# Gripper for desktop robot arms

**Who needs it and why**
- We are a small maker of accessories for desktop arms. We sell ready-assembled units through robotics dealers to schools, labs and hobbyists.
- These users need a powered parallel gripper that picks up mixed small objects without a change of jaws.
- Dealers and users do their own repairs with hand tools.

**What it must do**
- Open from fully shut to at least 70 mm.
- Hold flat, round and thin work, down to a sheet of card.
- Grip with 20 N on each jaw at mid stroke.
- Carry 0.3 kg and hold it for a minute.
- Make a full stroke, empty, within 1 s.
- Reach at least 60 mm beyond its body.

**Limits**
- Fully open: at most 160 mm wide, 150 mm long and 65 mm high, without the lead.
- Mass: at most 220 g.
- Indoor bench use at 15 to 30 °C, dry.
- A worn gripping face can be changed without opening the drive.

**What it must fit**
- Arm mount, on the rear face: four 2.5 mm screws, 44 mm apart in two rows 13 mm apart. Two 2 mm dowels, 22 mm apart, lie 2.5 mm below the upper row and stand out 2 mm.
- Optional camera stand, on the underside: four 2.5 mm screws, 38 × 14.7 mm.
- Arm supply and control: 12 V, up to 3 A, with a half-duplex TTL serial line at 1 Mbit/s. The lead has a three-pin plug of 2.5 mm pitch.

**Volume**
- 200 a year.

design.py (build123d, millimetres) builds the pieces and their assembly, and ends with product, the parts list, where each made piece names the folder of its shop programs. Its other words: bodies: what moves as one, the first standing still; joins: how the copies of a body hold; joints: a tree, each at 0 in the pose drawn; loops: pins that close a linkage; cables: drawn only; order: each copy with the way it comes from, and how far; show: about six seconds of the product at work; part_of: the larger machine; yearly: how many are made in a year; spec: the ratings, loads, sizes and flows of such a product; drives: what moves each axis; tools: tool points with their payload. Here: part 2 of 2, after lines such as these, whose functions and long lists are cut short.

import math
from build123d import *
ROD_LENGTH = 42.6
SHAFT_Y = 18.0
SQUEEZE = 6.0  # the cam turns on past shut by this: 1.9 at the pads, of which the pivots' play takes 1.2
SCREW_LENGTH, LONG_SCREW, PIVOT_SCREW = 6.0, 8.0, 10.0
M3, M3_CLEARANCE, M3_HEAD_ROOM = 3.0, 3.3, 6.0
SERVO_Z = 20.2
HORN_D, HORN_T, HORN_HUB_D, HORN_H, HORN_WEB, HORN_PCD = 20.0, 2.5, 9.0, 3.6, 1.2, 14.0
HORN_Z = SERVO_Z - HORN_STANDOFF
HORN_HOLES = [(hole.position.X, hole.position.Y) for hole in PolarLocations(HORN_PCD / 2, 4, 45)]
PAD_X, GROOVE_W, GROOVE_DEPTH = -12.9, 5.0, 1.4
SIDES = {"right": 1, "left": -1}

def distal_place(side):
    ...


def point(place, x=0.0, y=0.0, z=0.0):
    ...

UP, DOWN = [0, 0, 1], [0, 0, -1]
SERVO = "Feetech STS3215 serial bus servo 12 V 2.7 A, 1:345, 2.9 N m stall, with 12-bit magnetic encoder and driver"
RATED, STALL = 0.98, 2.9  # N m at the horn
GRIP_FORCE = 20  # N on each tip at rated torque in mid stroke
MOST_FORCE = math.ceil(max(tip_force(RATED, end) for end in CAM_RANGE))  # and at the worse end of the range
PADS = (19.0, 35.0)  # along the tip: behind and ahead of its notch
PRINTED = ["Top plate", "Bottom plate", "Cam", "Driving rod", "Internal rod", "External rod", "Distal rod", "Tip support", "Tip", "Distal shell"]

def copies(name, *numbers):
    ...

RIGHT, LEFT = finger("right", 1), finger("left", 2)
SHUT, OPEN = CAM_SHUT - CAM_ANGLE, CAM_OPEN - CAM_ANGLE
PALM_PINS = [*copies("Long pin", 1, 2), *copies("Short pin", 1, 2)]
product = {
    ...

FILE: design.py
    "pieces": {
        **{name: {"folder": name.lower().replace(" ", "_"), "material": "PLA", "finish": "#f1ecf0 plastic"} for name in PRINTED},
        "Servo case": {"bought": SERVO, "finish": "#1e1c24 plastic", "material": "PA6-GF30", "grams": 52.5},
        "Servo output": {"bought": SERVO, "finish": "steel", "material": "steel", "grams": 2.5,
                         "threads": [{"male": False, "d": M3, "pitch": 0.5, "from": [0, 0, HORN_Z + HORN_WEB - SERVO_Z], "to": [0, 0, HORN_Z + HORN_WEB - SERVO_Z + SCREW_LENGTH]}]},
        "Horn": {"bought": "servo disc horn 25T, 20 mm, 4 x M3 on PCD 14", "finish": "aluminium", "material": "aluminium 6061-T6", "grams": 2,
                 "threads": [{"male": False, "d": M3, "pitch": 0.5, "from": [x, y, 0], "to": [x, y, HORN_T]} for x, y in HORN_HOLES]},
        # Both pins are bought ground to h6, in the sizes of this standard
        "Long pin": {"bought": "ISO2338 3x24"},
        "Short pin": {"bought": "ISO2338 3x16"},
        "Bush": {"bought": "sintered bronze plain bearing 3 x 6 x 5", "finish": "bronze", "material": "sintered bronze", "grams": 0.7},
        "Insert": {"bought": "INSERT M3x5.7"},
        "Pivot screw": {"bought": "DIN 967 pan head screw with collar M3x10 8.8", "finish": "zinc steel", "material": "steel", "grams": 1,
                        "threads": [{"male": True, "d": M3, "pitch": 0.5, "from": [0, 0, 0], "to": [0, 0, -PIVOT_SCREW]}]},
        "Horn screw": {"bought": "ISO7045 M3x6"},
        "Servo screw": {"bought": "TAPPING 2x6"},
        "Tip screw": {"bought": "TAPPING 2.5x6"},
        **{name: {"bought": "TAPPING 2.5x8"} for name in ("Plate screw", "Shell screw")}},
    "bodies": {
        "palm": ["Top plate-1", "Bottom plate-1", "Servo case-1", *PALM_PINS],
        "cam": ["Servo output-1", "Horn-1", "Cam-1", *copies("Horn screw", 1, 2, 3, 4, 5), *copies("Insert", 1, 2), *copies("Bush", 1, 2), *copies("Pivot screw", 1, 2)],
        **RIGHT["bodies"], **LEFT["bodies"]},
    "joins": [["Horn screw-1", "Servo output-1", "glue"], *[[screw, "Horn-1", "glue"] for screw in copies("Horn screw", 2, 3, 4, 5)],  # threadlocker
              *RIGHT["joins"], *LEFT["joins"]],
    "joints": [{"name": "grip", "type": "hinge", "on": "palm", "moves": "cam", "at": [0, SHAFT_Y, SERVO_Z], "axis": UP, "range": [SHUT - SQUEEZE, OPEN]},
               *RIGHT["joints"], *LEFT["joints"]],
    "loops": RIGHT["loops"] + LEFT["loops"],
    "drives": [{"joint": "grip", "by": ["Servo case-1", "Servo output-1"], "rated": RATED, "peak": STALL, "speed": 270, "brake": False}],
    "tools": [{"on": "Tip-1", "at": point(distal_place(1), PAD_X, PADS[0]), "payload_kg": 0.3}],
    # One rail: 12 V from the host arm's bus, 0.18 A idle and 2.7 A at stall, with ground and the 1 Mbit/s TTL line.
    # Motor, bridge, encoder and controller are inside the servo. The arm's three-core lead plugs into either socket in the
    # servo's back, outside the palm, so no cable belongs to the gripper or passes a joint. The host's stop cuts the rail.
    "cables": [],
    "order": [
        {"put": ["Top plate-1"]},
        {"put": PALM_PINS, "from": DOWN, "travel": 15},
        {"group": "servo", "steps": [
            {"put": ["Servo case-1", "Servo output-1"]},
            {"put": ["Horn-1"], "from": DOWN, "travel": 10},
            {"put": ["Horn screw-1"], "from": DOWN, "travel": 12}]},
        {"put": ["@servo"], "from": UP, "travel": 25},
        {"put": copies("Servo screw", 1, 2), "from": DOWN, "travel": 20},
        {"group": "crank", "steps": [{"put": ["Cam-1"]}, {"put": copies("Insert", 1, 2), "from": DOWN, "travel": 10}]},
        {"put": ["@crank"], "from": DOWN, "travel": 15},
        {"put": copies("Horn screw", 2, 3, 4, 5), "from": DOWN, "travel": 15},
        *RIGHT["order"], *LEFT["order"],
        {"put": ["Bottom plate-1"], "from": DOWN, "travel": 30},
        {"put": copies("Plate screw", 1, 2), "from": UP, "travel": 30},
        {"put": copies("Plate screw", 3, 4), "from": DOWN, "travel": 25}],
    "show": [{"move": {"grip": OPEN}, "seconds": 1}, {"move": {"grip": SHUT}, "seconds": 2},
             {"move": {"grip": OPEN}, "seconds": 2}, {"move": {"grip": 0}, "seconds": 1}],
    "spec": {
        "grams": 170,
        "volts": 12,
        "work": [{"drive": "grip", "by": "motor", "out": "right finger", "travel": 52, "newtons": round(GRIP_FORCE * ROD_LENGTH), "rated": RATED * 1000}],
        "loads": [{"on": f"Tip-{n}", "newtons": MOST_FORCE, "way": [side, 0, 0], "at": point(distal_place(side), PAD_X, y, GROOVE_W)}
                  for y in PADS for n, side in enumerate(SIDES.values(), 1)]},
}
